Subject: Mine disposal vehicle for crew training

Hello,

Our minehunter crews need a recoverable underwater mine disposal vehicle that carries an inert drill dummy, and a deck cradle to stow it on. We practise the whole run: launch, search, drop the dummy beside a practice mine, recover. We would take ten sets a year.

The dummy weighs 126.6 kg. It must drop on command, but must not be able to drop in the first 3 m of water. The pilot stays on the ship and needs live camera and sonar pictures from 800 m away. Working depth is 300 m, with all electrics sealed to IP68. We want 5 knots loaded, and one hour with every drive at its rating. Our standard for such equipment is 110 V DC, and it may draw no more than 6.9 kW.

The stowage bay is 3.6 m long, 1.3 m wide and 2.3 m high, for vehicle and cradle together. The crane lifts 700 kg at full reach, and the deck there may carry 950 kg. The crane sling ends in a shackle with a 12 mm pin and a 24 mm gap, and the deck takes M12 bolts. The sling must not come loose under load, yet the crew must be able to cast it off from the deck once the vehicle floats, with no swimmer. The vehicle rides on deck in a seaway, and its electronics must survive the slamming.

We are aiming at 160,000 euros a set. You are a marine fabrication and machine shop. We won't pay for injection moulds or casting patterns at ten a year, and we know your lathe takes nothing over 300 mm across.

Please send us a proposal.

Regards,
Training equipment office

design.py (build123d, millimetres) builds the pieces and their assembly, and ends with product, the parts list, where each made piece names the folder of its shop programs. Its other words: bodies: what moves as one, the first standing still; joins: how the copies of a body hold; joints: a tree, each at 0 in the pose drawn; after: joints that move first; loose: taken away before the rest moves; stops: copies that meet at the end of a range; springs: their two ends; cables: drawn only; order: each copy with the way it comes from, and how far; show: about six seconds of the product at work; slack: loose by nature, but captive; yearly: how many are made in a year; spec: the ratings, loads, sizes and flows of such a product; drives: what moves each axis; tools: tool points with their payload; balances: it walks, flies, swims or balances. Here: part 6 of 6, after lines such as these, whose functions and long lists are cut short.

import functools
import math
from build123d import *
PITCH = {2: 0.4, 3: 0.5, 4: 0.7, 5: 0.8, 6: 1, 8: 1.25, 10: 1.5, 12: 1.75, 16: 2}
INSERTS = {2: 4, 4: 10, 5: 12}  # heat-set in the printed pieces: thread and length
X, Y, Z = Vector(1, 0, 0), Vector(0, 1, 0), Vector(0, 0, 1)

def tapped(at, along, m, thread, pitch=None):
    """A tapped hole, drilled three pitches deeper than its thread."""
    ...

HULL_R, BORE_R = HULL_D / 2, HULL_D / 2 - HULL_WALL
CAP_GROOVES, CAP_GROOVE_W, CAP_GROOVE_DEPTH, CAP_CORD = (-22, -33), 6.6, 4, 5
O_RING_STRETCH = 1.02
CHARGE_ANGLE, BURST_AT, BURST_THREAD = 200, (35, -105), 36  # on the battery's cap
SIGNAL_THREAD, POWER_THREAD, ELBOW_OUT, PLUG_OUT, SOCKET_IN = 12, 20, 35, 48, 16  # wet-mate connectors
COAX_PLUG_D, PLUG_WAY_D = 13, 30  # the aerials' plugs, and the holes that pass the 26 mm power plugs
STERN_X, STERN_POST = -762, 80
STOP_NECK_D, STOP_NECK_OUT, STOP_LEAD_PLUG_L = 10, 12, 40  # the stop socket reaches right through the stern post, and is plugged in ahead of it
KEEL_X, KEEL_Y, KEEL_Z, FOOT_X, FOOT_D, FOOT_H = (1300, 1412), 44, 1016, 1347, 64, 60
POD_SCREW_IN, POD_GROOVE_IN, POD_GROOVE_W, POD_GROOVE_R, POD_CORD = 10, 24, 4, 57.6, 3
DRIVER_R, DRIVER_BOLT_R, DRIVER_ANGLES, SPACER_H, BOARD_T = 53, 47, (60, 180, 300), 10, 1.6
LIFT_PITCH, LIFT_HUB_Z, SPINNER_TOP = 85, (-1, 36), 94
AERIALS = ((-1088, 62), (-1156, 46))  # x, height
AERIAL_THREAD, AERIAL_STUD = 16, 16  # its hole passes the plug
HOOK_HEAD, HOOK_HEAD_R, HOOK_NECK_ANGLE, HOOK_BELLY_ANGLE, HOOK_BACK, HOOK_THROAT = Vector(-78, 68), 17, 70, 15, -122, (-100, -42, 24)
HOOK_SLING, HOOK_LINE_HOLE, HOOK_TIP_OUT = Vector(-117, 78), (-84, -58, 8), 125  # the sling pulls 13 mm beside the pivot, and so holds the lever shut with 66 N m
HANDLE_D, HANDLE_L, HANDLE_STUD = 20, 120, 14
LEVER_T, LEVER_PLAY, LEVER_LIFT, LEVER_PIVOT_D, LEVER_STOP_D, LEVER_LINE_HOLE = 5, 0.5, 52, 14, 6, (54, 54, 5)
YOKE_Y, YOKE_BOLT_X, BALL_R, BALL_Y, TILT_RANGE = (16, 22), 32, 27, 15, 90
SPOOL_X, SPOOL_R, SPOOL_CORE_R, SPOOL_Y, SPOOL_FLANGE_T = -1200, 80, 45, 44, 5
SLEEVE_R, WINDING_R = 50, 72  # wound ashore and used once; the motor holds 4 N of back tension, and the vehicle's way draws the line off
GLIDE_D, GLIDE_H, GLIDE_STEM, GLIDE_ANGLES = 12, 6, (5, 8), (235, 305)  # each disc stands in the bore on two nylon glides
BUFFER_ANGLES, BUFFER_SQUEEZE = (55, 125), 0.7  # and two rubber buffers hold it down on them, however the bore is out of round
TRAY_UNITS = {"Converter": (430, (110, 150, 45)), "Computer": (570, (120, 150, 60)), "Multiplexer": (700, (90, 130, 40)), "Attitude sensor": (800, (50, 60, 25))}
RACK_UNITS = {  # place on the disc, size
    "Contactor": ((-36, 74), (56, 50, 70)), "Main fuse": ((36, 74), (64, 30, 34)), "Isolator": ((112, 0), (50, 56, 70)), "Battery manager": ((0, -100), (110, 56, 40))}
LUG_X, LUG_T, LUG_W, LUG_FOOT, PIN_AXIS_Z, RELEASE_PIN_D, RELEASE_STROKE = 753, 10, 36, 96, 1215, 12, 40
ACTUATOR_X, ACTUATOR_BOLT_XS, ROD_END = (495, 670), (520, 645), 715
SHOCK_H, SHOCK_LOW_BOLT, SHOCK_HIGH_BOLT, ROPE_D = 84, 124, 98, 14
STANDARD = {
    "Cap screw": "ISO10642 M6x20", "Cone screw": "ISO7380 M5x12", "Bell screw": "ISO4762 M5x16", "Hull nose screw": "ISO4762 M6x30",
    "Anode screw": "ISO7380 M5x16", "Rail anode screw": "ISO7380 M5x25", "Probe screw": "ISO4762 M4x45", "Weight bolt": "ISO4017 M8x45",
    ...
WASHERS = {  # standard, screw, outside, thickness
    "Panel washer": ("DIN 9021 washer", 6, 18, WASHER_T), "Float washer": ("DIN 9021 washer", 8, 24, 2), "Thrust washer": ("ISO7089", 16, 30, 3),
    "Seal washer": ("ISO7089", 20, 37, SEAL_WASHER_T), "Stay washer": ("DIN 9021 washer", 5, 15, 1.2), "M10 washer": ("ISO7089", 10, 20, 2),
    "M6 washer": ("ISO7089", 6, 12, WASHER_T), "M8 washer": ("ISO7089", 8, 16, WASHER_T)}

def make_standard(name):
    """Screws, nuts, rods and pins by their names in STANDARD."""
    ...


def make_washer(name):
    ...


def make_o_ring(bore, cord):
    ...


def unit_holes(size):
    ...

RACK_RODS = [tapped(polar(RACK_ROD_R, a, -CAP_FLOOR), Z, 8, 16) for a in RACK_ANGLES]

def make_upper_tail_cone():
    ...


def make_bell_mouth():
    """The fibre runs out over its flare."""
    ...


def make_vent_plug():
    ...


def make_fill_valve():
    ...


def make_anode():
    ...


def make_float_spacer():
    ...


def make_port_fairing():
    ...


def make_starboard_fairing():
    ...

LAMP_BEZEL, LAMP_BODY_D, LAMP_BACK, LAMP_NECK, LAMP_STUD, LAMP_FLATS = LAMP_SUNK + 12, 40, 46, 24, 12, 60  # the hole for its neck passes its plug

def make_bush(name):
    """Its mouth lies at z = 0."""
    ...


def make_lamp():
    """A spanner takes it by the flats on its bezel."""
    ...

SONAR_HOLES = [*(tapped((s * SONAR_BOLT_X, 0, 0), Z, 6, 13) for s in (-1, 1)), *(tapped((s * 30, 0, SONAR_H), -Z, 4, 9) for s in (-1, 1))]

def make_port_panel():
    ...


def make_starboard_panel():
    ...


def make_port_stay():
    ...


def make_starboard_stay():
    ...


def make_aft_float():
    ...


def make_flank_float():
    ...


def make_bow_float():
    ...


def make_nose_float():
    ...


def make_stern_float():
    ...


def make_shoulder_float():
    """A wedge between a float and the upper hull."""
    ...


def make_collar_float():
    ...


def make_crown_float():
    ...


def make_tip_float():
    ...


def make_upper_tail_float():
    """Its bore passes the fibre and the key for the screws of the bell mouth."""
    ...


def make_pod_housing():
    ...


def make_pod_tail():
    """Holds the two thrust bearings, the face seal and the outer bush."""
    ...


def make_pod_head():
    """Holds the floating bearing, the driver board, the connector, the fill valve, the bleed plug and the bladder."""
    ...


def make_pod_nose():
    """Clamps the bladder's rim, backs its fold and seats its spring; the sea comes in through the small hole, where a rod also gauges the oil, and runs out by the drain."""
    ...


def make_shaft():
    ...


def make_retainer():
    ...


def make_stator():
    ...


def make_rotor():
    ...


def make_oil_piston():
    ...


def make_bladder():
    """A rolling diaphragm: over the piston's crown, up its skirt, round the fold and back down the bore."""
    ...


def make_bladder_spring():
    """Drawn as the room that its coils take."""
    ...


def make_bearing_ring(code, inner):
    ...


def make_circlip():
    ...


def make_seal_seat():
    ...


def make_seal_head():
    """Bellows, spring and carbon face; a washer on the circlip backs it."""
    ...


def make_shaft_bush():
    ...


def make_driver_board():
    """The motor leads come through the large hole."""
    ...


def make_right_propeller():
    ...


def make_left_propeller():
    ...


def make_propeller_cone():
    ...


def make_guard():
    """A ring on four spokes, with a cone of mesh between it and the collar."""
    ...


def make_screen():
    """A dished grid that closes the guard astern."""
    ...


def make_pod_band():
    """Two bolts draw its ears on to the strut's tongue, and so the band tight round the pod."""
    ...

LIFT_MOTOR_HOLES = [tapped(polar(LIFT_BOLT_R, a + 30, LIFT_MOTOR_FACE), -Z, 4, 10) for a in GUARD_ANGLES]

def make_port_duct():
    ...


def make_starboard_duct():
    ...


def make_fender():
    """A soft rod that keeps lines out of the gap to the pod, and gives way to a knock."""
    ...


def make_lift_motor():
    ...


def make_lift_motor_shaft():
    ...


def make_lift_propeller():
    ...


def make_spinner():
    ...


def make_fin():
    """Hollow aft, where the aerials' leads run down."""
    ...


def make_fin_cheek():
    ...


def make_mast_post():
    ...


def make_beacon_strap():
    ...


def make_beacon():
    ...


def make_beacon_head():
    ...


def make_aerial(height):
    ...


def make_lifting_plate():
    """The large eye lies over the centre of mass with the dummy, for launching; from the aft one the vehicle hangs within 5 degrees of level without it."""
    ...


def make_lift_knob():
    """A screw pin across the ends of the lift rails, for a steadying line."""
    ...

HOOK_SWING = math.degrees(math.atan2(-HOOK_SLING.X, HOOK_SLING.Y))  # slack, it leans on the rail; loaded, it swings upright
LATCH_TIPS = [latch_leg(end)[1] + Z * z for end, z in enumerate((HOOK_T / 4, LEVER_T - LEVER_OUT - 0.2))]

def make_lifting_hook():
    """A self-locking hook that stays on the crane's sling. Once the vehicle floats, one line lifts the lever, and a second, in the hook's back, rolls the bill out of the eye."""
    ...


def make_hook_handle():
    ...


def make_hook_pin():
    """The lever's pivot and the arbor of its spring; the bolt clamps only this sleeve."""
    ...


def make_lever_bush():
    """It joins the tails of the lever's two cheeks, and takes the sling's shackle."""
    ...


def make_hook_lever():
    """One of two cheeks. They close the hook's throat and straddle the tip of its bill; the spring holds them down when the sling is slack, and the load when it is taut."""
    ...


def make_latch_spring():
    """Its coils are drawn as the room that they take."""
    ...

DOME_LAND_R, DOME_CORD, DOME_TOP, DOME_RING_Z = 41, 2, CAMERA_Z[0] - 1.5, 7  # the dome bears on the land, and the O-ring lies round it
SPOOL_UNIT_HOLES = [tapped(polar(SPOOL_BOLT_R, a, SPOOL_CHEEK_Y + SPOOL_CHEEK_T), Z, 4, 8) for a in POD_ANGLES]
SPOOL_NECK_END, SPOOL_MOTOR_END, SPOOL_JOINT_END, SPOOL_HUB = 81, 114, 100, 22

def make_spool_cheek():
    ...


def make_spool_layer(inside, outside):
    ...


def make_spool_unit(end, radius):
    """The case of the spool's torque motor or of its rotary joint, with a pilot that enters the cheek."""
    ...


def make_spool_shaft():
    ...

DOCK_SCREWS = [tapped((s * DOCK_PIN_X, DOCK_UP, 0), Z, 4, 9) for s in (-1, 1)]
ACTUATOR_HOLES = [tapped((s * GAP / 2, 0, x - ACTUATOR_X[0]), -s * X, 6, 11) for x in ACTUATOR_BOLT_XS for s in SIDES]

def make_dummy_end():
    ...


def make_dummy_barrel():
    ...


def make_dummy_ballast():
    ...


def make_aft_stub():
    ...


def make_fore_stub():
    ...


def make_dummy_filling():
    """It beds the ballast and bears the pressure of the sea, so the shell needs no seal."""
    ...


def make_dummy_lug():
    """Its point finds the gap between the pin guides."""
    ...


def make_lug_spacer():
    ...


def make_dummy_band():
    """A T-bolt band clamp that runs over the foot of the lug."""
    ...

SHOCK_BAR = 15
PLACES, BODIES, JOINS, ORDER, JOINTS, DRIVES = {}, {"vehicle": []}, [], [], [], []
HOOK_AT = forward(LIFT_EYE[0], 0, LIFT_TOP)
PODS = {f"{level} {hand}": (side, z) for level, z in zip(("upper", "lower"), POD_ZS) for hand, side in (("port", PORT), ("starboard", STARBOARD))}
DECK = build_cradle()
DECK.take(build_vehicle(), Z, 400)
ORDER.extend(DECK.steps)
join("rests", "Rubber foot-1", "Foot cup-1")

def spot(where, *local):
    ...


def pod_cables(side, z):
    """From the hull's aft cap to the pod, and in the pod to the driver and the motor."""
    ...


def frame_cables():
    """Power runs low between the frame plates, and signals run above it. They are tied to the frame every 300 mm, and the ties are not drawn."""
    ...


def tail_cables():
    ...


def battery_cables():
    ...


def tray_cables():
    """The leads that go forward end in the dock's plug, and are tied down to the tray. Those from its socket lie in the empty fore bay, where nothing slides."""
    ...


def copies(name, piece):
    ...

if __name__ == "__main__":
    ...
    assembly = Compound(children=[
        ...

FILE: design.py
        *copies("Spool sleeve", make_spool_layer(SPOOL_CORE_R, SLEEVE_R)),  # Spool sleeve
        *copies("Fibre winding", make_spool_layer(SLEEVE_R, WINDING_R)),  # Fibre winding
        *copies("Spool cheek", make_spool_cheek()),  # Spool cheek
        *copies("Spool motor", make_spool_unit(SPOOL_MOTOR_END, 28)),  # Spool motor
        *copies("Spool motor shaft", make_spool_shaft()),  # Spool motor shaft
        *copies("Rotary joint", make_spool_unit(SPOOL_JOINT_END, 14)),  # Rotary joint
        *copies("Rotary joint shaft", make_spool_shaft()),  # Rotary joint shaft
        *copies("Upper tail cone", make_upper_tail_cone()),  # Upper tail cone
        *copies("Upper tail float", make_upper_tail_float()),  # Upper tail float
        *copies("Bell mouth", make_bell_mouth()),  # Bell mouth
        *copies("Anode", make_anode()),  # Anode
        *copies("Float spacer", make_float_spacer()),  # Float spacer
        *copies("Aft float", make_aft_float()),  # Aft float
        *copies("Float washer", make_washer("Float washer")),  # Float washer
        *copies("Flank float", make_flank_float()),  # Flank float
        *copies("Bow float", make_bow_float()),  # Bow float
        *copies("Nose float", make_nose_float()),  # Nose float
        *copies("Stern float", make_stern_float()),  # Stern float
        *copies("Shoulder float", make_shoulder_float()),  # Shoulder float
        *copies("Collar float", make_collar_float()),  # Collar float
        *copies("Crown float", make_crown_float()),  # Crown float
        *copies("Tip float", make_tip_float()),  # Tip float
        *copies("Port stay", make_port_stay()),  # Port stay
        *copies("Port fairing", make_port_fairing()),  # Port fairing
        *copies("Port panel", make_port_panel()),  # Port panel
        *copies("Stay washer", make_washer("Stay washer")),  # Stay washer
        *copies("Lamp", make_lamp()),  # Lamp
        *copies("Starboard stay", make_starboard_stay()),  # Starboard stay
        *copies("Starboard fairing", make_starboard_fairing()),  # Starboard fairing
        *copies("Starboard panel", make_starboard_panel()),  # Starboard panel
        *copies("Shaft", make_shaft()),  # Shaft
        *copies("Thrust bearing outer", make_bearing_ring(6204, inner=False)),  # Thrust bearing outer
        *copies("Thrust bearing inner", make_bearing_ring(6204, inner=True)),  # Thrust bearing inner
        *copies("Circlip", make_circlip()),  # Circlip
        *copies("Seal washer", make_washer("Seal washer")),  # Seal washer
        *copies("Seal head", make_seal_head()),  # Seal head
        *copies("Pod tail", make_pod_tail()),  # Pod tail
        *copies("Pod O-ring", make_o_ring(int(2 * POD_GROOVE_R), POD_CORD)),  # Pod O-ring
        *copies("Shaft bush", make_shaft_bush()),  # Shaft bush
        *copies("Seal seat", make_seal_seat()),  # Seal seat
        *copies("Retainer", make_retainer()),  # Retainer
        *copies("Rotor", make_rotor()),  # Rotor
        *copies("Front bearing outer", make_bearing_ring(6004, inner=False)),  # Front bearing outer
        *copies("Front bearing inner", make_bearing_ring(6004, inner=True)),  # Front bearing inner
        *copies("Pod head", make_pod_head()),  # Pod head
        *copies("Driver board", make_driver_board()),  # Driver board
        *copies("Vent plug", make_vent_plug()),  # Vent plug
        *copies("Fill valve", make_fill_valve()),  # Fill valve
        *copies("Bladder", make_bladder()),  # Bladder
        *copies("Oil piston", make_oil_piston()),  # Oil piston
        *copies("Bladder spring", make_bladder_spring()),  # Bladder spring
        *copies("Pod nose", make_pod_nose()),  # Pod nose
        *copies("Pod housing", make_pod_housing()),  # Pod housing
        *copies("Stator", make_stator()),  # Stator
        *copies("Pod band", make_pod_band()),  # Pod band
        *copies("Thrust washer", make_washer("Thrust washer")),  # Thrust washer
        *copies("Guard", make_guard()),  # Guard
        *copies("Left propeller", make_left_propeller()),  # Left propeller
        *copies("Propeller cone", make_propeller_cone()),  # Propeller cone
        *copies("Screen", make_screen()),  # Screen
        *copies("Right propeller", make_right_propeller()),  # Right propeller
        *copies("Port duct", make_port_duct()),  # Port duct
        *copies("Fender", make_fender()),  # Fender
        *copies("Lift motor", make_lift_motor()),  # Lift motor
        *copies("Lift motor shaft", make_lift_motor_shaft()),  # Lift motor shaft
        *copies("Lift propeller", make_lift_propeller()),  # Lift propeller
        *copies("Spinner", make_spinner()),  # Spinner
        *copies("Starboard duct", make_starboard_duct()),  # Starboard duct
        *copies("Fin", make_fin()),  # Fin
        *copies("Aerial bush", make_bush("Aerial bush")),  # Aerial bush
        *copies("Mast post", make_mast_post()),  # Mast post
        *copies("Fin cheek", make_fin_cheek()),  # Fin cheek
        *copies("Beacon", make_beacon()),  # Beacon
        *copies("Beacon head", make_beacon_head()),  # Beacon head
        *copies("Beacon strap", make_beacon_strap()),  # Beacon strap
        *copies("Long aerial", make_aerial(AERIALS[0][1])),  # Long aerial
        *copies("Short aerial", make_aerial(AERIALS[1][1])),  # Short aerial
        *copies("Lifting plate", make_lifting_plate()),  # Lifting plate
        *copies("Lift knob", make_lift_knob()),  # Lift knob
        *copies("Lifting hook", make_lifting_hook()),  # Lifting hook
        *copies("Hook pin", make_hook_pin()),  # Hook pin
        *copies("Lever bush", make_lever_bush()),  # Lever bush
        *copies("M10 washer", make_washer("M10 washer")),  # M10 washer
        *copies("Hook lever", make_hook_lever()),  # Hook lever
        *copies("Hook handle", make_hook_handle()),  # Hook handle
        *copies("Latch spring", make_latch_spring()),  # Latch spring
        *copies("Dummy ballast", make_dummy_ballast()),  # Dummy ballast
        *copies("Aft stub", make_aft_stub()),  # Aft stub
        *copies("Fore stub", make_fore_stub()),  # Fore stub
        *copies("Dummy barrel", make_dummy_barrel()),  # Dummy barrel
        *copies("Dummy end", make_dummy_end()),  # Dummy end
        *copies("Dummy filling", make_dummy_filling()),  # Dummy filling
        *copies("Dummy lug", make_dummy_lug()),  # Dummy lug
        *copies("Lug spacer", make_lug_spacer()),  # Lug spacer
        *copies("Dummy band", make_dummy_band()),  # Dummy band
        *copies("Shock screw", make_standard("Shock screw")),  # Shock screw
        *copies("Seat screw", make_standard("Seat screw")),  # Seat screw
        *copies("Tilt pin", make_standard("Tilt pin")),  # Tilt pin
        *copies("Tilt motor screw", make_standard("Tilt motor screw")),  # Tilt motor screw
        *copies("Yoke screw", make_standard("Yoke screw")),  # Yoke screw
        *copies("Dome screw", make_standard("Dome screw")),  # Dome screw
        *copies("Camera screw", make_standard("Camera screw")),  # Camera screw
        *copies("Post screw", make_standard("Post screw")),  # Post screw
        *copies("Flasher screw", make_standard("Flasher screw")),  # Flasher screw
        *copies("Frame bolt", make_standard("Frame bolt")),  # Frame bolt
        *copies("Frame nut", make_standard("Frame nut")),  # Frame nut
        *copies("Actuator screw", make_standard("Actuator screw")),  # Actuator screw
        *copies("Stern screw", make_standard("Stern screw")),  # Stern screw
        *copies("Stern bolt", make_standard("Stern bolt")),  # Stern bolt
        *copies("Rib bolt", make_standard("Rib bolt")),  # Rib bolt
        *copies("Window screw", make_standard("Window screw")),  # Window screw
        *copies("Sonar screw", make_standard("Sonar screw")),  # Sonar screw
        *copies("Bracket bolt", make_standard("Bracket bolt")),  # Bracket bolt
        *copies("Pod dowel", make_standard("Pod dowel")),  # Pod dowel
        *copies("Probe screw", make_standard("Probe screw")),  # Probe screw
        *copies("Anode screw", make_standard("Anode screw")),  # Anode screw
        *copies("Rail anode screw", make_standard("Rail anode screw")),  # Rail anode screw
        *copies("Weight bolt", make_standard("Weight bolt")),  # Weight bolt
        *copies("Rack rod", make_standard("Rack rod")),  # Rack rod
        *copies("Rack unit screw", make_standard("Rack unit screw")),  # Rack unit screw
        *copies("Board screw", make_standard("Board screw")),  # Board screw
        *copies("Rack nut", make_standard("Rack nut")),  # Rack nut
        *copies("Cap screw", make_standard("Cap screw")),  # Cap screw
        *copies("Hull nose screw", make_standard("Hull nose screw")),  # Hull nose screw
        *copies("Cone screw", make_standard("Cone screw")),  # Cone screw
        *copies("Unit screw", make_standard("Unit screw")),  # Unit screw
        *copies("Tray screw", make_standard("Tray screw")),  # Tray screw
        *copies("Dock screw", make_standard("Dock screw")),  # Dock screw
        *copies("Board nut", make_standard("Board nut")),  # Board nut
        *copies("Spool screw", make_standard("Spool screw")),  # Spool screw
        *copies("Cheek screw", make_standard("Cheek screw")),  # Cheek screw
        *copies("Bell screw", make_standard("Bell screw")),  # Bell screw
        *copies("Float rod", make_standard("Float rod")),  # Float rod
        *copies("Nose float rod", make_standard("Nose float rod")),  # Nose float rod
        *copies("Stay screw", make_standard("Stay screw")),  # Stay screw
        *copies("Panel screw", make_standard("Panel screw")),  # Panel screw
        *copies("Skin screw", make_standard("Skin screw")),  # Skin screw
        *copies("Nose screw", make_standard("Nose screw")),  # Nose screw
        *copies("Ridge screw", make_standard("Ridge screw")),  # Ridge screw
        *copies("Strap bolt", make_standard("Strap bolt")),  # Strap bolt
        *copies("Strap nut", make_standard("Strap nut")),  # Strap nut
        *copies("Retainer screw", make_standard("Retainer screw")),  # Retainer screw
        *copies("Pod nose screw", make_standard("Pod nose screw")),  # Pod nose screw
        *copies("Pod screw", make_standard("Pod screw")),  # Pod screw
        *copies("Drive pin", make_standard("Drive pin")),  # Drive pin
        *copies("Guard screw", make_standard("Guard screw")),  # Guard screw
        *copies("Propeller screw", make_standard("Propeller screw")),  # Propeller screw
        *copies("Screen screw", make_standard("Screen screw")),  # Screen screw
        *copies("Band bolt", make_standard("Band bolt")),  # Band bolt
        *copies("Band nut", make_standard("Band nut")),  # Band nut
        *copies("Lift motor screw", make_standard("Lift motor screw")),  # Lift motor screw
        *copies("Spinner screw", make_standard("Spinner screw")),  # Spinner screw
        *copies("Duct bolt", make_standard("Duct bolt")),  # Duct bolt
        *copies("Duct screw", make_standard("Duct screw")),  # Duct screw
        *copies("Fin nut", make_standard("Fin nut")),  # Fin nut
        *copies("Fin bolt", make_standard("Fin bolt")),  # Fin bolt
        *copies("Strap screw", make_standard("Strap screw")),  # Strap screw
        *copies("Lift bolt", make_standard("Lift bolt")),  # Lift bolt
        *copies("Lift nut", make_standard("Lift nut")),  # Lift nut
        *copies("Lift rail screw", make_standard("Lift rail screw")),  # Lift rail screw
        *copies("Lever bolt", make_standard("Lever bolt")),  # Lever bolt
        *copies("Lever nut", make_standard("Lever nut")),  # Lever nut
        *copies("Lever stop", make_standard("Lever stop")),  # Lever stop
        *copies("Ballast bolt", make_standard("Ballast bolt")),  # Ballast bolt
        *copies("Lug screw", make_standard("Lug screw")),  # Lug screw
    ])


# ================================================================ materials and bought parts
YELLOW, BLACK, GREEN, DARK_GREEN, GREY, PALE = "#e4d012 paint", "black paint", "#4f7a48 paint", "#2c4036 paint", "#8398b2 paint", "#e9e6d2 plastic"
BAR, SHEET, STEEL, STAINLESS, ACETAL = "aluminium 6061-T6", "aluminium 5052-H32", "mild steel S235", "stainless steel 316", "acetal (POM)"
MADE = {  # material and finish: pieces
    (BAR, YELLOW): "Upper tube, Lower tube, Hull frame, Hull ring, Rail, Upper strut, Lower strut, Duct lug, Fin rail, Hull eye, Upper aft cap, Lower aft cap, Upper fore cap, Pod housing, Pod tail, Pod head, Nose post",
    (BAR, DARK_GREEN): "Lower fore cap",
    (BAR, BLACK): "Mast post",
    (BAR, "dark grey paint"): "Port lift rail, Starboard lift rail",
    (BAR, BAR): "Stern post, Cross frame, Rib, Sonar shelf, Camera block, Post block, Trim block, Frame spacer, Eye spacer, Float spacer, Rack spacer, Tray rail, Camera housing, Dome ring, Dummy lug, Lug spacer",
    (SHEET, YELLOW): "Upper tail cone, Lower tail cone",
    (SHEET, BLACK): "Pod band",
    (SHEET, GREEN): "Dummy end, Dummy barrel",
    (SHEET, SHEET): "Frame plate, Fin cheek, Spool cheek, Tray, Tray disc, Rack disc, Dock plate, Retainer",
    (STAINLESS, STAINLESS): "Shaft, Forward eye, Lifting plate, Hook pin, Hook lever, Lever bush, Release pin, Foot bush, Aerial bush, Lamp bush",
    ("alloy steel 42CrMo4", "zinc steel"): "Lifting hook",
    ("stainless spring steel 301", "stainless steel 304"): "Latch spring",
    ("stainless steel 304", "stainless steel 304"): "Bladder spring",
    ("ABS", YELLOW): "Port fairing, Starboard fairing, Port panel, Starboard panel",
    (ACETAL, "black plastic"): "Pod nose, Oil piston, Propeller cone, Spinner, Dummy saddle, Tail stay, Pin guide",
    (ACETAL, "#e4d012 plastic"): "Bell mouth",
    ("HDPE", "#20262a plastic"): "Hull nose, Sonar window",
    ("PA12", PALE): "Right propeller, Left propeller, Guard, Screen, Port duct, Starboard duct, Beacon strap, Guide pad",
    ("PA12", "black plastic"): "Lift propeller, Yoke, Camera ball, Spool drum, Port nose bracket, Starboard nose bracket, Port stay, Starboard stay, Ridge block",
    ("PA12", YELLOW): "Fin, Keel boss",
    ("foam", "#d9903a plastic"): "Aft float, Flank float, Bow float, Nose float, Stern float, Shoulder float, Core float, Collar float, Crown float, Tip float, Tail float, Upper tail float, Disc float",
    ("rubber EPDM", "black rubber"): "Hull liner, Pod liner",
    ("FR4", "FR4"): "Driver board, Fuse board, Control board",
    (STEEL, "zinc steel"): "Dummy ballast, Aft stub, Fore stub",
    (STEEL, GREY): "Sole, Rear sole, Front leg, Rear leg, Gusset back, Gusset side, Heel rib, Toe rib, Head strip, Outer head web, Inner head web, Cross cleat, Hook cleat, Long tie, Tie end, Cross tie, Arch block, Arch web, Inner arch flange, Outer arch flange, "
                   "Front top plate, Rear top plate, Seat plate, Front saddle web, Rear saddle web, Foot bed, Foot cup, Saddle upright, Strap ear, Strap pin, Saddle end box"}


def stud(d, length, pitch=None, z=0):
    """A male thread from z, downward if length is positive."""
    return [{"male": True, "d": d, "pitch": pitch or PITCH[d], "from": [0, 0, z], "to": [0, 0, z - length]}]


def threads(holes):
    return [{"male": False, "d": h["tap"], "pitch": h.get("pitch") or PITCH[h["tap"]], "from": list(h["at"]), "to": list(Vector(h["at"]) + Vector(h["along"]) * h["tap_depth"])} for h in holes]


def bought(name, finish, material, grams=None, threads=None, **more):
    return {"bought": name, "finish": finish, "material": material, **({"grams": grams} if grams else {}), **({"threads": threads} if threads else {}), **more}


def wet_mate(what, thread, grams):
    """Its shell is of the same metal as the cap that it seals on."""
    return bought(f"keyed wet-mate bulkhead connector M{thread}x1.5, hard-anodised aluminium shell with sealing ring, {what}", "black rubber", BAR, grams, stud(thread, SOCKET_IN, 1.5))


def o_ring(root, cord):
    return bought(f"O-ring {root / O_RING_STRETCH:.0f} x {cord}, NBR 70, stretched on to its groove", "black rubber", "rubber NBR")


def cased(name, grams, size):
    return bought(name, "dark grey paint", BAR, grams, threads(unit_holes(size)))


POD_MOTOR = "frameless brushless motor 120 x 100 with Hall sensors, 110 V 1300 W, 8.3 N m, 1500 rpm"
LIFT_MOTOR = "sealed brushless thruster motor with driver and isolated RS-485, 110 V 350 W, 1.4 N m, 2400 rpm"
TILT_MOTOR = "worm gear motor 24 V 1 W, 0.25 N m, 5 rpm, with absolute encoder"
SPOOL_MOTOR = "sealed direct-drive torque motor 24 V 40 W, 0.45 N m, 600 rpm, with encoder and torque-controlled RS-485 driver"
ROTARY_JOINT = "sealed fibre-optic rotary joint with bearings, and a blind-mate optical socket in its shaft"
DOCK_CONNECTOR = "blind-mate rack connector 250 V, 2 x 60 A, 4 x 16 A and 60 x 5 A"
ACTUATOR = "sealed linear actuator 24 V 40 W, 1000 N, 40 mm stroke, with end switches"
BEACON = "acoustic locating beacon with its own battery"
BOUGHT = {
    "Cap O-ring": o_ring(2 * (BORE_R - CAP_GROOVE_DEPTH), CAP_CORD),
    "Pod O-ring": {"bought": f"ORING {int(2 * POD_GROOVE_R)}x{POD_CORD}", "material": "rubber NBR"},
    "Dome O-ring": {"bought": f"ORING {2 * DOME_LAND_R}x{DOME_CORD}", "material": "rubber NBR"},
    **{f"{name} bearing {ring}": {"bought": f"BEARING {code}"} for name, code in (("Thrust", 6204), ("Front", 6004), ("Tilt", 684)) for ring in ("inner", "outer")},
    **{name: bought(f"{kind} M{m}", STAINLESS, STAINLESS) for name, (kind, m, *_) in WASHERS.items()},
    **{f"M{m} insert": {"bought": f"INSERT M{m}x{length}"} for m, length in INSERTS.items()},
    "Circlip": bought("DIN 471 circlip 20 x 1.2", "blackened steel", "spring steel", flexible=True),
    "Seal seat": bought("EN 12756 silicon carbide seal seat, 20 mm, in an NBR cup", "dark grey plastic", "rubber NBR", 14),
    "Seal head": bought("EN 12756 spring-loaded bellows face seal, 20 mm, length L1K, NBR", "black rubber", "rubber NBR", 45),
    "Shaft bush": bought("water-lubricated plain bush 20 x 23 x 20, with three grooves", "white plastic", "PTFE"),
    "Stator": bought(POD_MOTOR, "copper", "electrical steel M270-35A", 3950),
    "Rotor": bought(POD_MOTOR, "steel", STEEL, 1700),
    "Bladder": bought("fabric-reinforced rolling diaphragm for an 82 mm bore and a 70 mm piston, 40 mm stroke, NBR", "black rubber", "rubber NBR"),
    "Power elbow": wet_mate("250 V 50 A, elbow plug that turns all round and locks by a ring nut", POWER_THREAD, 180),
    "Charge socket": wet_mate("250 V 25 A with pilot pin, right-angle socket that turns all round and locks by a ring nut, and blanking plug", POWER_THREAD, 180),
    "Power connector": wet_mate("250 V 50 A, straight plug", POWER_THREAD, 140),
    "Signal connector": wet_mate("250 V 10 A, straight plug", SIGNAL_THREAD, 45),
    "Fibre connector": bought("single-mode optical bulkhead connector M12x1.5 with sealing ring and plug, 60 bar", "black rubber", STAINLESS, 60, stud(SIGNAL_THREAD, SOCKET_IN, 1.5)),
    "Aerial connector": wet_mate(f"50 ohm coaxial, {COAX_PLUG_D} mm plug", SIGNAL_THREAD, 30),
    "Fill valve": bought("non-return fill valve M12x1.5 with bonded seal and cap", STAINLESS, STAINLESS, 25, stud(SIGNAL_THREAD, SOCKET_IN, 1.5)),
    "Burst disc": bought("burst disc plug M36x1.5, 28 mm bore, bursts outward at 1.5 bar, backed for 40 bar from outside", STAINLESS, STAINLESS, 130, stud(BURST_THREAD, SOCKET_IN, 1.5)),
    "Leak probe": bought("two-electrode leak probe 5 V", "black plastic", "PC", 10),
    "Depth switch": bought("pressure switch 24 V 1 A, closes at 0.5 bar, proof 60 bar", STAINLESS, STAINLESS, 80, stud(SIGNAL_THREAD, SOCKET_IN, 1.5)),
    "Trim weight": bought("plastic-coated lead trim weight 64 x 30", "black plastic", "lead", 1000),
    "Glide": bought(f"push-in nylon glide {GLIDE_D} x {GLIDE_H}, 5 mm stem", "white plastic", "PA6"),
    "Rack buffer": bought(f"push-in rubber buffer {GLIDE_D} x {GLIDE_H + BUFFER_SQUEEZE}, 5 mm stem, 70 Shore A", "black rubber", "rubber EPDM"),
    "Lift knob": bought("knob screw M10x40", "dark grey paint", STAINLESS, None, stud(10, 40)),
    "Vent plug": bought("screw plug M12x1.5 with bonded seal", STAINLESS, STAINLESS, None, stud(SIGNAL_THREAD, SOCKET_IN, 1.5)),
    "Depth sensor": bought("depth sensor 40 bar, 24 V 0.5 W, RS-485, resolves 1 cm", STAINLESS, STAINLESS, 90, stud(SIGNAL_THREAD, SOCKET_IN, 1.5)),
    "Stop plug": bought("long-necked wet-mate through socket, hard-anodised aluminium shell, with shorting plug (stop switch), 30 V 1 A", "black rubber", BAR, 40,
                        [*stud(SIGNAL_THREAD, SOCKET_IN, 1.5), *stud(STOP_NECK_D, STOP_NECK_OUT, 1, -STERN_POST)]),
    "Stop lead plug": bought("wet-mate cable plug with M10x1 locking sleeve, 30 V 1 A", "black rubber", BAR, 20, threads([tapped((0, 0, 2), Z, STOP_NECK_D, STOP_NECK_OUT - 1, 1)])),
    "Cable boot": bought("slit push-in strain relief boot for a 14 mm cable and a 30 mm hole", "black rubber", "rubber CR"),
    "Dock plug": bought(DOCK_CONNECTOR + ", plug with guide pins", "dark grey plastic", "PBT-GF30 V0", 260, threads(DOCK_SCREWS)),
    "Dock socket": bought(DOCK_CONNECTOR + ", socket with an insert that floats 2 mm", "dark grey plastic", "PBT-GF30 V0", 260, threads(DOCK_SCREWS)),
    "Fibre plug": bought("single-mode blind-mate optical plug 10 x 20, gel-filled, 60 bar", STAINLESS, STAINLESS, 10),
    "Hook handle": bought("stainless bar handle 20 x 120, M8 stud", STAINLESS, STAINLESS, None, stud(8, HANDLE_STUD)),
    "Lift motor": bought(LIFT_MOTOR, "black plastic", BAR, 620, threads(LIFT_MOTOR_HOLES)),
    "Lift motor shaft": bought(LIFT_MOTOR, STAINLESS, STAINLESS, 50, threads([tapped((0, 0, LIFT_HUB_Z[1] - 2), -Z, 5, 13)])),
    "Tilt motor": bought(TILT_MOTOR, "steel", STEEL, 35),
    "Tilt shaft": bought(TILT_MOTOR, "steel", STEEL, 2),
    "Camera": bought("colour camera module 24 V 1 W", "black plastic", BAR, 12),
    "Dome": bought("flanged acrylic dome port, 84 mm, 300 m", "clear", "acrylic"),
    "Spool motor": bought(SPOOL_MOTOR, "black plastic", BAR, 560, threads(SPOOL_UNIT_HOLES)),
    "Spool motor shaft": bought(SPOOL_MOTOR, STAINLESS, STAINLESS, 35),
    "Rotary joint": bought(ROTARY_JOINT, STAINLESS, STAINLESS, 220, threads(SPOOL_UNIT_HOLES)),
    "Rotary joint shaft": bought(ROTARY_JOINT, STAINLESS, STAINLESS, 35),
    "Spool sleeve": bought("open-cell foam tape, 5 mm", "dark grey plastic", "foam"),
    "Fibre winding": bought("optical fibre line 0.7 mm, 1000 m", "yellow plastic", "PA6", 520),
    "Release actuator": bought(ACTUATOR, BAR, BAR, 780, threads(ACTUATOR_HOLES)),
    "Release rod": bought(ACTUATOR, STAINLESS, STAINLESS, 100, stud(6, -10, z=ROD_END - ACTUATOR_X[0])),
    "Sonar": bought("scanning sonar head 24 V 12 W", "black plastic", BAR, 1900, threads(SONAR_HOLES)),
    "Lamp": bought(f"underwater LED lamp 24 V 15 W, {LAMP_FLATS} across flats", "#56707a plastic", BAR, 210, stud(LAMP_NECK, LAMP_STUD, 1.5, -LAMP_BACK)),
    "Flasher": bought("recovery flasher with its own battery", "clear", "PC", 110),
    "Beacon": bought(BEACON, PALE, BAR, 2300, stud(10, 13)),
    "Beacon head": bought(BEACON, "black rubber", "TPU", 150),
    "Long aerial": bought("potted radio aerial, M16x1.5 stud", "black plastic", "TPU", 40, stud(AERIAL_THREAD, AERIAL_STUD, 1.5)),
    "Short aerial": bought("potted GPS aerial, M16x1.5 stud", "black plastic", "TPU", 35, stud(AERIAL_THREAD, AERIAL_STUD, 1.5)),
    "Rubber foot": bought(f"rubber buffer {FOOT_D} x {FOOT_H}, M10 stud", "black rubber", "rubber EPDM", 270, stud(10, -19)),
    "Battery pack": bought("lithium-ion battery pack 22.2 V 65 Ah, with protection circuit, thermistor and cell monitor", "#2b4f8e plastic", "PC V0", 8500),
    "Contactor": cased("sealed contactor 200 V 100 A with precharge, coil 110 V 2 W", 430, RACK_UNITS["Contactor"][1]),
    "Main fuse": cased("two-way holder with an 80 A and a 5 A fuse, 150 V", 110, RACK_UNITS["Main fuse"][1]),
    "Isolator": cased("sealed two-pole battery isolator 200 V 100 A, coil 12 V 2 W", 520, RACK_UNITS["Isolator"][1]),
    "Battery manager": cased("battery management unit 150 V with 25 A charge switch, current sensor, insulation monitor, leak input, isolated 12 V interlock and isolated RS-485", 380, RACK_UNITS["Battery manager"][1]),
    "Converter": cased("isolated DC converter 110 V to 24 V, 200 W", 900, TRAY_UNITS["Converter"][1]),
    "Computer": cased("fanless control computer 24 V 12 W", 1100, TRAY_UNITS["Computer"][1]),
    "Multiplexer": cased("fibre multiplexer 24 V 6 W", 420, TRAY_UNITS["Multiplexer"][1]),
    "Attitude sensor": cased("attitude and heading sensor 5 V 1 W", 80, TRAY_UNITS["Attitude sensor"][1]),
    "Board spacer": bought("hexagon spacer M3 x 10, male and female", "brass", "brass C360", None, [*stud(3, 8), *threads([tapped((0, 0, SPACER_H), -Z, 3, 7)])]),
    "Relief valve": bought("pressure relief valve M12x1.5, opens outward at 0.3 bar, tight to 40 bar", STAINLESS, STAINLESS, 35, stud(SIGNAL_THREAD, SOCKET_IN, 1.5)),
    "Anode": bought("zinc disc anode 36 x 10, with a cast-in steel eye", "zinc", "zinc"),
    "Fender": bought("polyurethane round cord 6 mm, 90 Shore A", PALE, "TPE"),
    "Dummy filling": bought("two-part polyurethane casting resin that foams to 400 kg/m3, closed-cell", "#d9903a plastic", "resin", 12100),
    "Propeller screw": bought("socket screw M6x30 with nylon locking patch, DIN 267-28", STAINLESS, STAINLESS, None, stud(6, 30)),
    "Spinner screw": bought("socket screw M5x30 with nylon locking patch, DIN 267-28", STAINLESS, STAINLESS, None, stud(5, 30)),
    "Dummy band": bought("T-bolt band clamp 300 x 26", STAINLESS, STAINLESS),
    "Shock mount": bought("wire-rope isolator, 14 mm rope, 8 loops, 3000 N", "#4a5058 paint", STAINLESS, 3400, threads([tapped((s * SHOCK_HIGH_BOLT, 0, SHOCK_H), -Z, 10, SHOCK_BAR) for s in (-1, 1)])),
    "Ring bolt": bought("lashing ring bolt M12", "#d9603c paint", STEEL, None, stud(12, -20))}

TAPPED = {"Lower aft cap": RACK_RODS}

product = {
    "name": "Mine disposal vehicle with an inert dummy, on its deck cradle",
    "yearly": 10,
    "pieces": {**{name: {"folder": name.lower().replace(" ", "_"), "material": material, "finish": finish, **({"threads": threads(TAPPED[name])} if name in TAPPED else {})}
                  for (material, finish), names in MADE.items() for name in names.split(", ")},
               **{name: {"bought": code, "material": STAINLESS, "finish": STAINLESS} for name, code in STANDARD.items()}, **BOUGHT},
    "bodies": BODIES,
    "joins": JOINS,
    "joints": [*JOINTS,
               {"name": "drop", "type": "slide", "on": "vehicle", "moves": "dummy", "at": [LUG_X, 0, PIN_AXIS_Z], "axis": [0, 0, -1], "range": [0, 300], "loose": True, "after": {"release": RELEASE_STROKE}},
               {"name": "hook", "type": "hinge", "on": "vehicle", "moves": "hook", "at": list(HOOK_AT.position), "axis": [-1, 0, 0], "range": [0, HOOK_TIP_OUT], "slack": True, "after": {"hook lever": LEVER_LIFT}},
               {"name": "hook lever", "type": "hinge", "on": "hook", "moves": "hook lever", "at": list(spot(HOOK_AT, HOOK_HEAD)), "axis": [1, 0, 0], "range": [0, LEVER_LIFT]}],
    "stops": [{"joint": "release", "at": at, "between": ["Release rod-1", "Release actuator-1"]} for at in (0, RELEASE_STROKE)]
             + [{"joint": "hook lever", "at": at, "between": [copy, "Lifting hook-1"]} for at, copy in ((0, "Lever stop-1"), (LEVER_LIFT, "Lever bush-1"))],
    "springs": [{"copy": "Latch spring-1", **{end: [body, list(spot(HOOK_AT, tip))] for end, body, tip in zip(("from", "to"), ("hook", "hook lever"), LATCH_TIPS)}}],
    "drives": DRIVES,
    "tools": [{"on": "Pin guide-1", "at": [LUG_X, 0, PIN_AXIS_Z], "payload_kg": 126.6}],
    "balances": True,  # it swims
    # Battery: five packs in series, 110 V 65 Ah, not earthed to the hulls, through the 80 A main fuse to the two-pole isolator. The battery manager reads each pack's cells and thermistor,
    #   the current, the insulation and the lower leak probe, and reports on RS-485. It charges at 20 A through the charge socket, which is dead until the charger's pilot pin is sensed.
    # 12 V loop: from the manager through the arched cable and the stop plug, back to the isolator's coil. With the plug out, nothing outside the battery hull carries more than 12 V.
    # 110 V drive rail: from the isolator through the contactor; 61 A with every drive at its rating.
    #   Lower fuse board: the two lower pods, 20 A each. Upper fuse board, fed by the arched cable: the two upper pods, 20 A each, and the two lift motors, 5 A each.
    #   Each pod's cable carries 110 V (13 A, 19 A peak) and RS-485 to its driver board, which feeds the stator, reads its Hall sensors and trips at 25 A.
    #   The trip is latched in hardware: the bridge stays off until it is reset by command. The lift motors have their own drivers on the same bus.
    # RS-485: its pair and its ground belong to the 24 V side. Every node on the 110 V side (driver boards, lift motors, battery manager) has an isolated transceiver, so no current passes between the two returns.
    # 110 V control rail: from the isolator through the 5 A fuse and the arched cable, to the converter (which returns by the fuse board) and to the control board's run relay.
    #   The relay's open-at-rest contact feeds the contactor's coil. A stop command or a dead controller cuts the thrusters.
    # 24 V rail: the converter, 8 A. It feeds the computer (attitude sensor; aerials, by coaxial connectors), the multiplexer (sonar and camera signals; fibre, by the optical connector and the rotary joint)
    #   and the control board. There each lead that leaves the hull has its own fuse: lamps, sonar and camera, spool motor, depth sensor and depth switch, tilt motor, release.
    #   The control board switches the lamps, drives the tilt motor and the release actuator, and reads their encoder and switch and the upper leak probe. Spool motor and depth sensor are on RS-485.
    #   The release has power only through the arming relay, which needs both a command and the depth switch, closed below 5 m. For loading on deck, a second stop plug bridges the switch;
    #   it hangs on a short lead fixed to the deck, so that it cannot leave with the vehicle.
    # The computer holds the total draw to 6.9 kW, by the current that the battery manager reads. After the drop it brakes the rise with the four main thrusters astern.
    # The beacon and the flasher have their own batteries. No drive has a brake: the tilt worm and the actuator's screw lock themselves.
    "cables": [*(c for side, z in PODS.values() for c in pod_cables(side, z)), *frame_cables(), *tail_cables(), *battery_cables(), *tray_cables()],
    "order": ORDER,
    "show": [{"move": {"hook": round(HOOK_SWING)}, "seconds": 0.4},
             {"move": {"hook": 0}, "seconds": 0.3},
             {"move": {"hook lever": LEVER_LIFT}, "seconds": 0.3},
             {"move": {"hook": HOOK_TIP_OUT}, "seconds": 0.5},
             {"move": {**{name + " propeller": -1440 * side for name, (side, _) in PODS.items()}, "spool": -720, "camera tilt": -TILT_RANGE}, "seconds": 2.4, "steady": True},
             {"move": {"port lift propeller": -1440, "starboard lift propeller": -1440, "camera tilt": 45}, "seconds": 1.6, "steady": True},
             {"move": {"release": RELEASE_STROKE}, "seconds": 0.6},
             {"move": {"drop": 300}, "seconds": 1}],
    "spec": {"size": [3200, None, None], "grams": 840000, "volts": 110, "watts": 6900, "ip": 68, "run_hours": 1}}
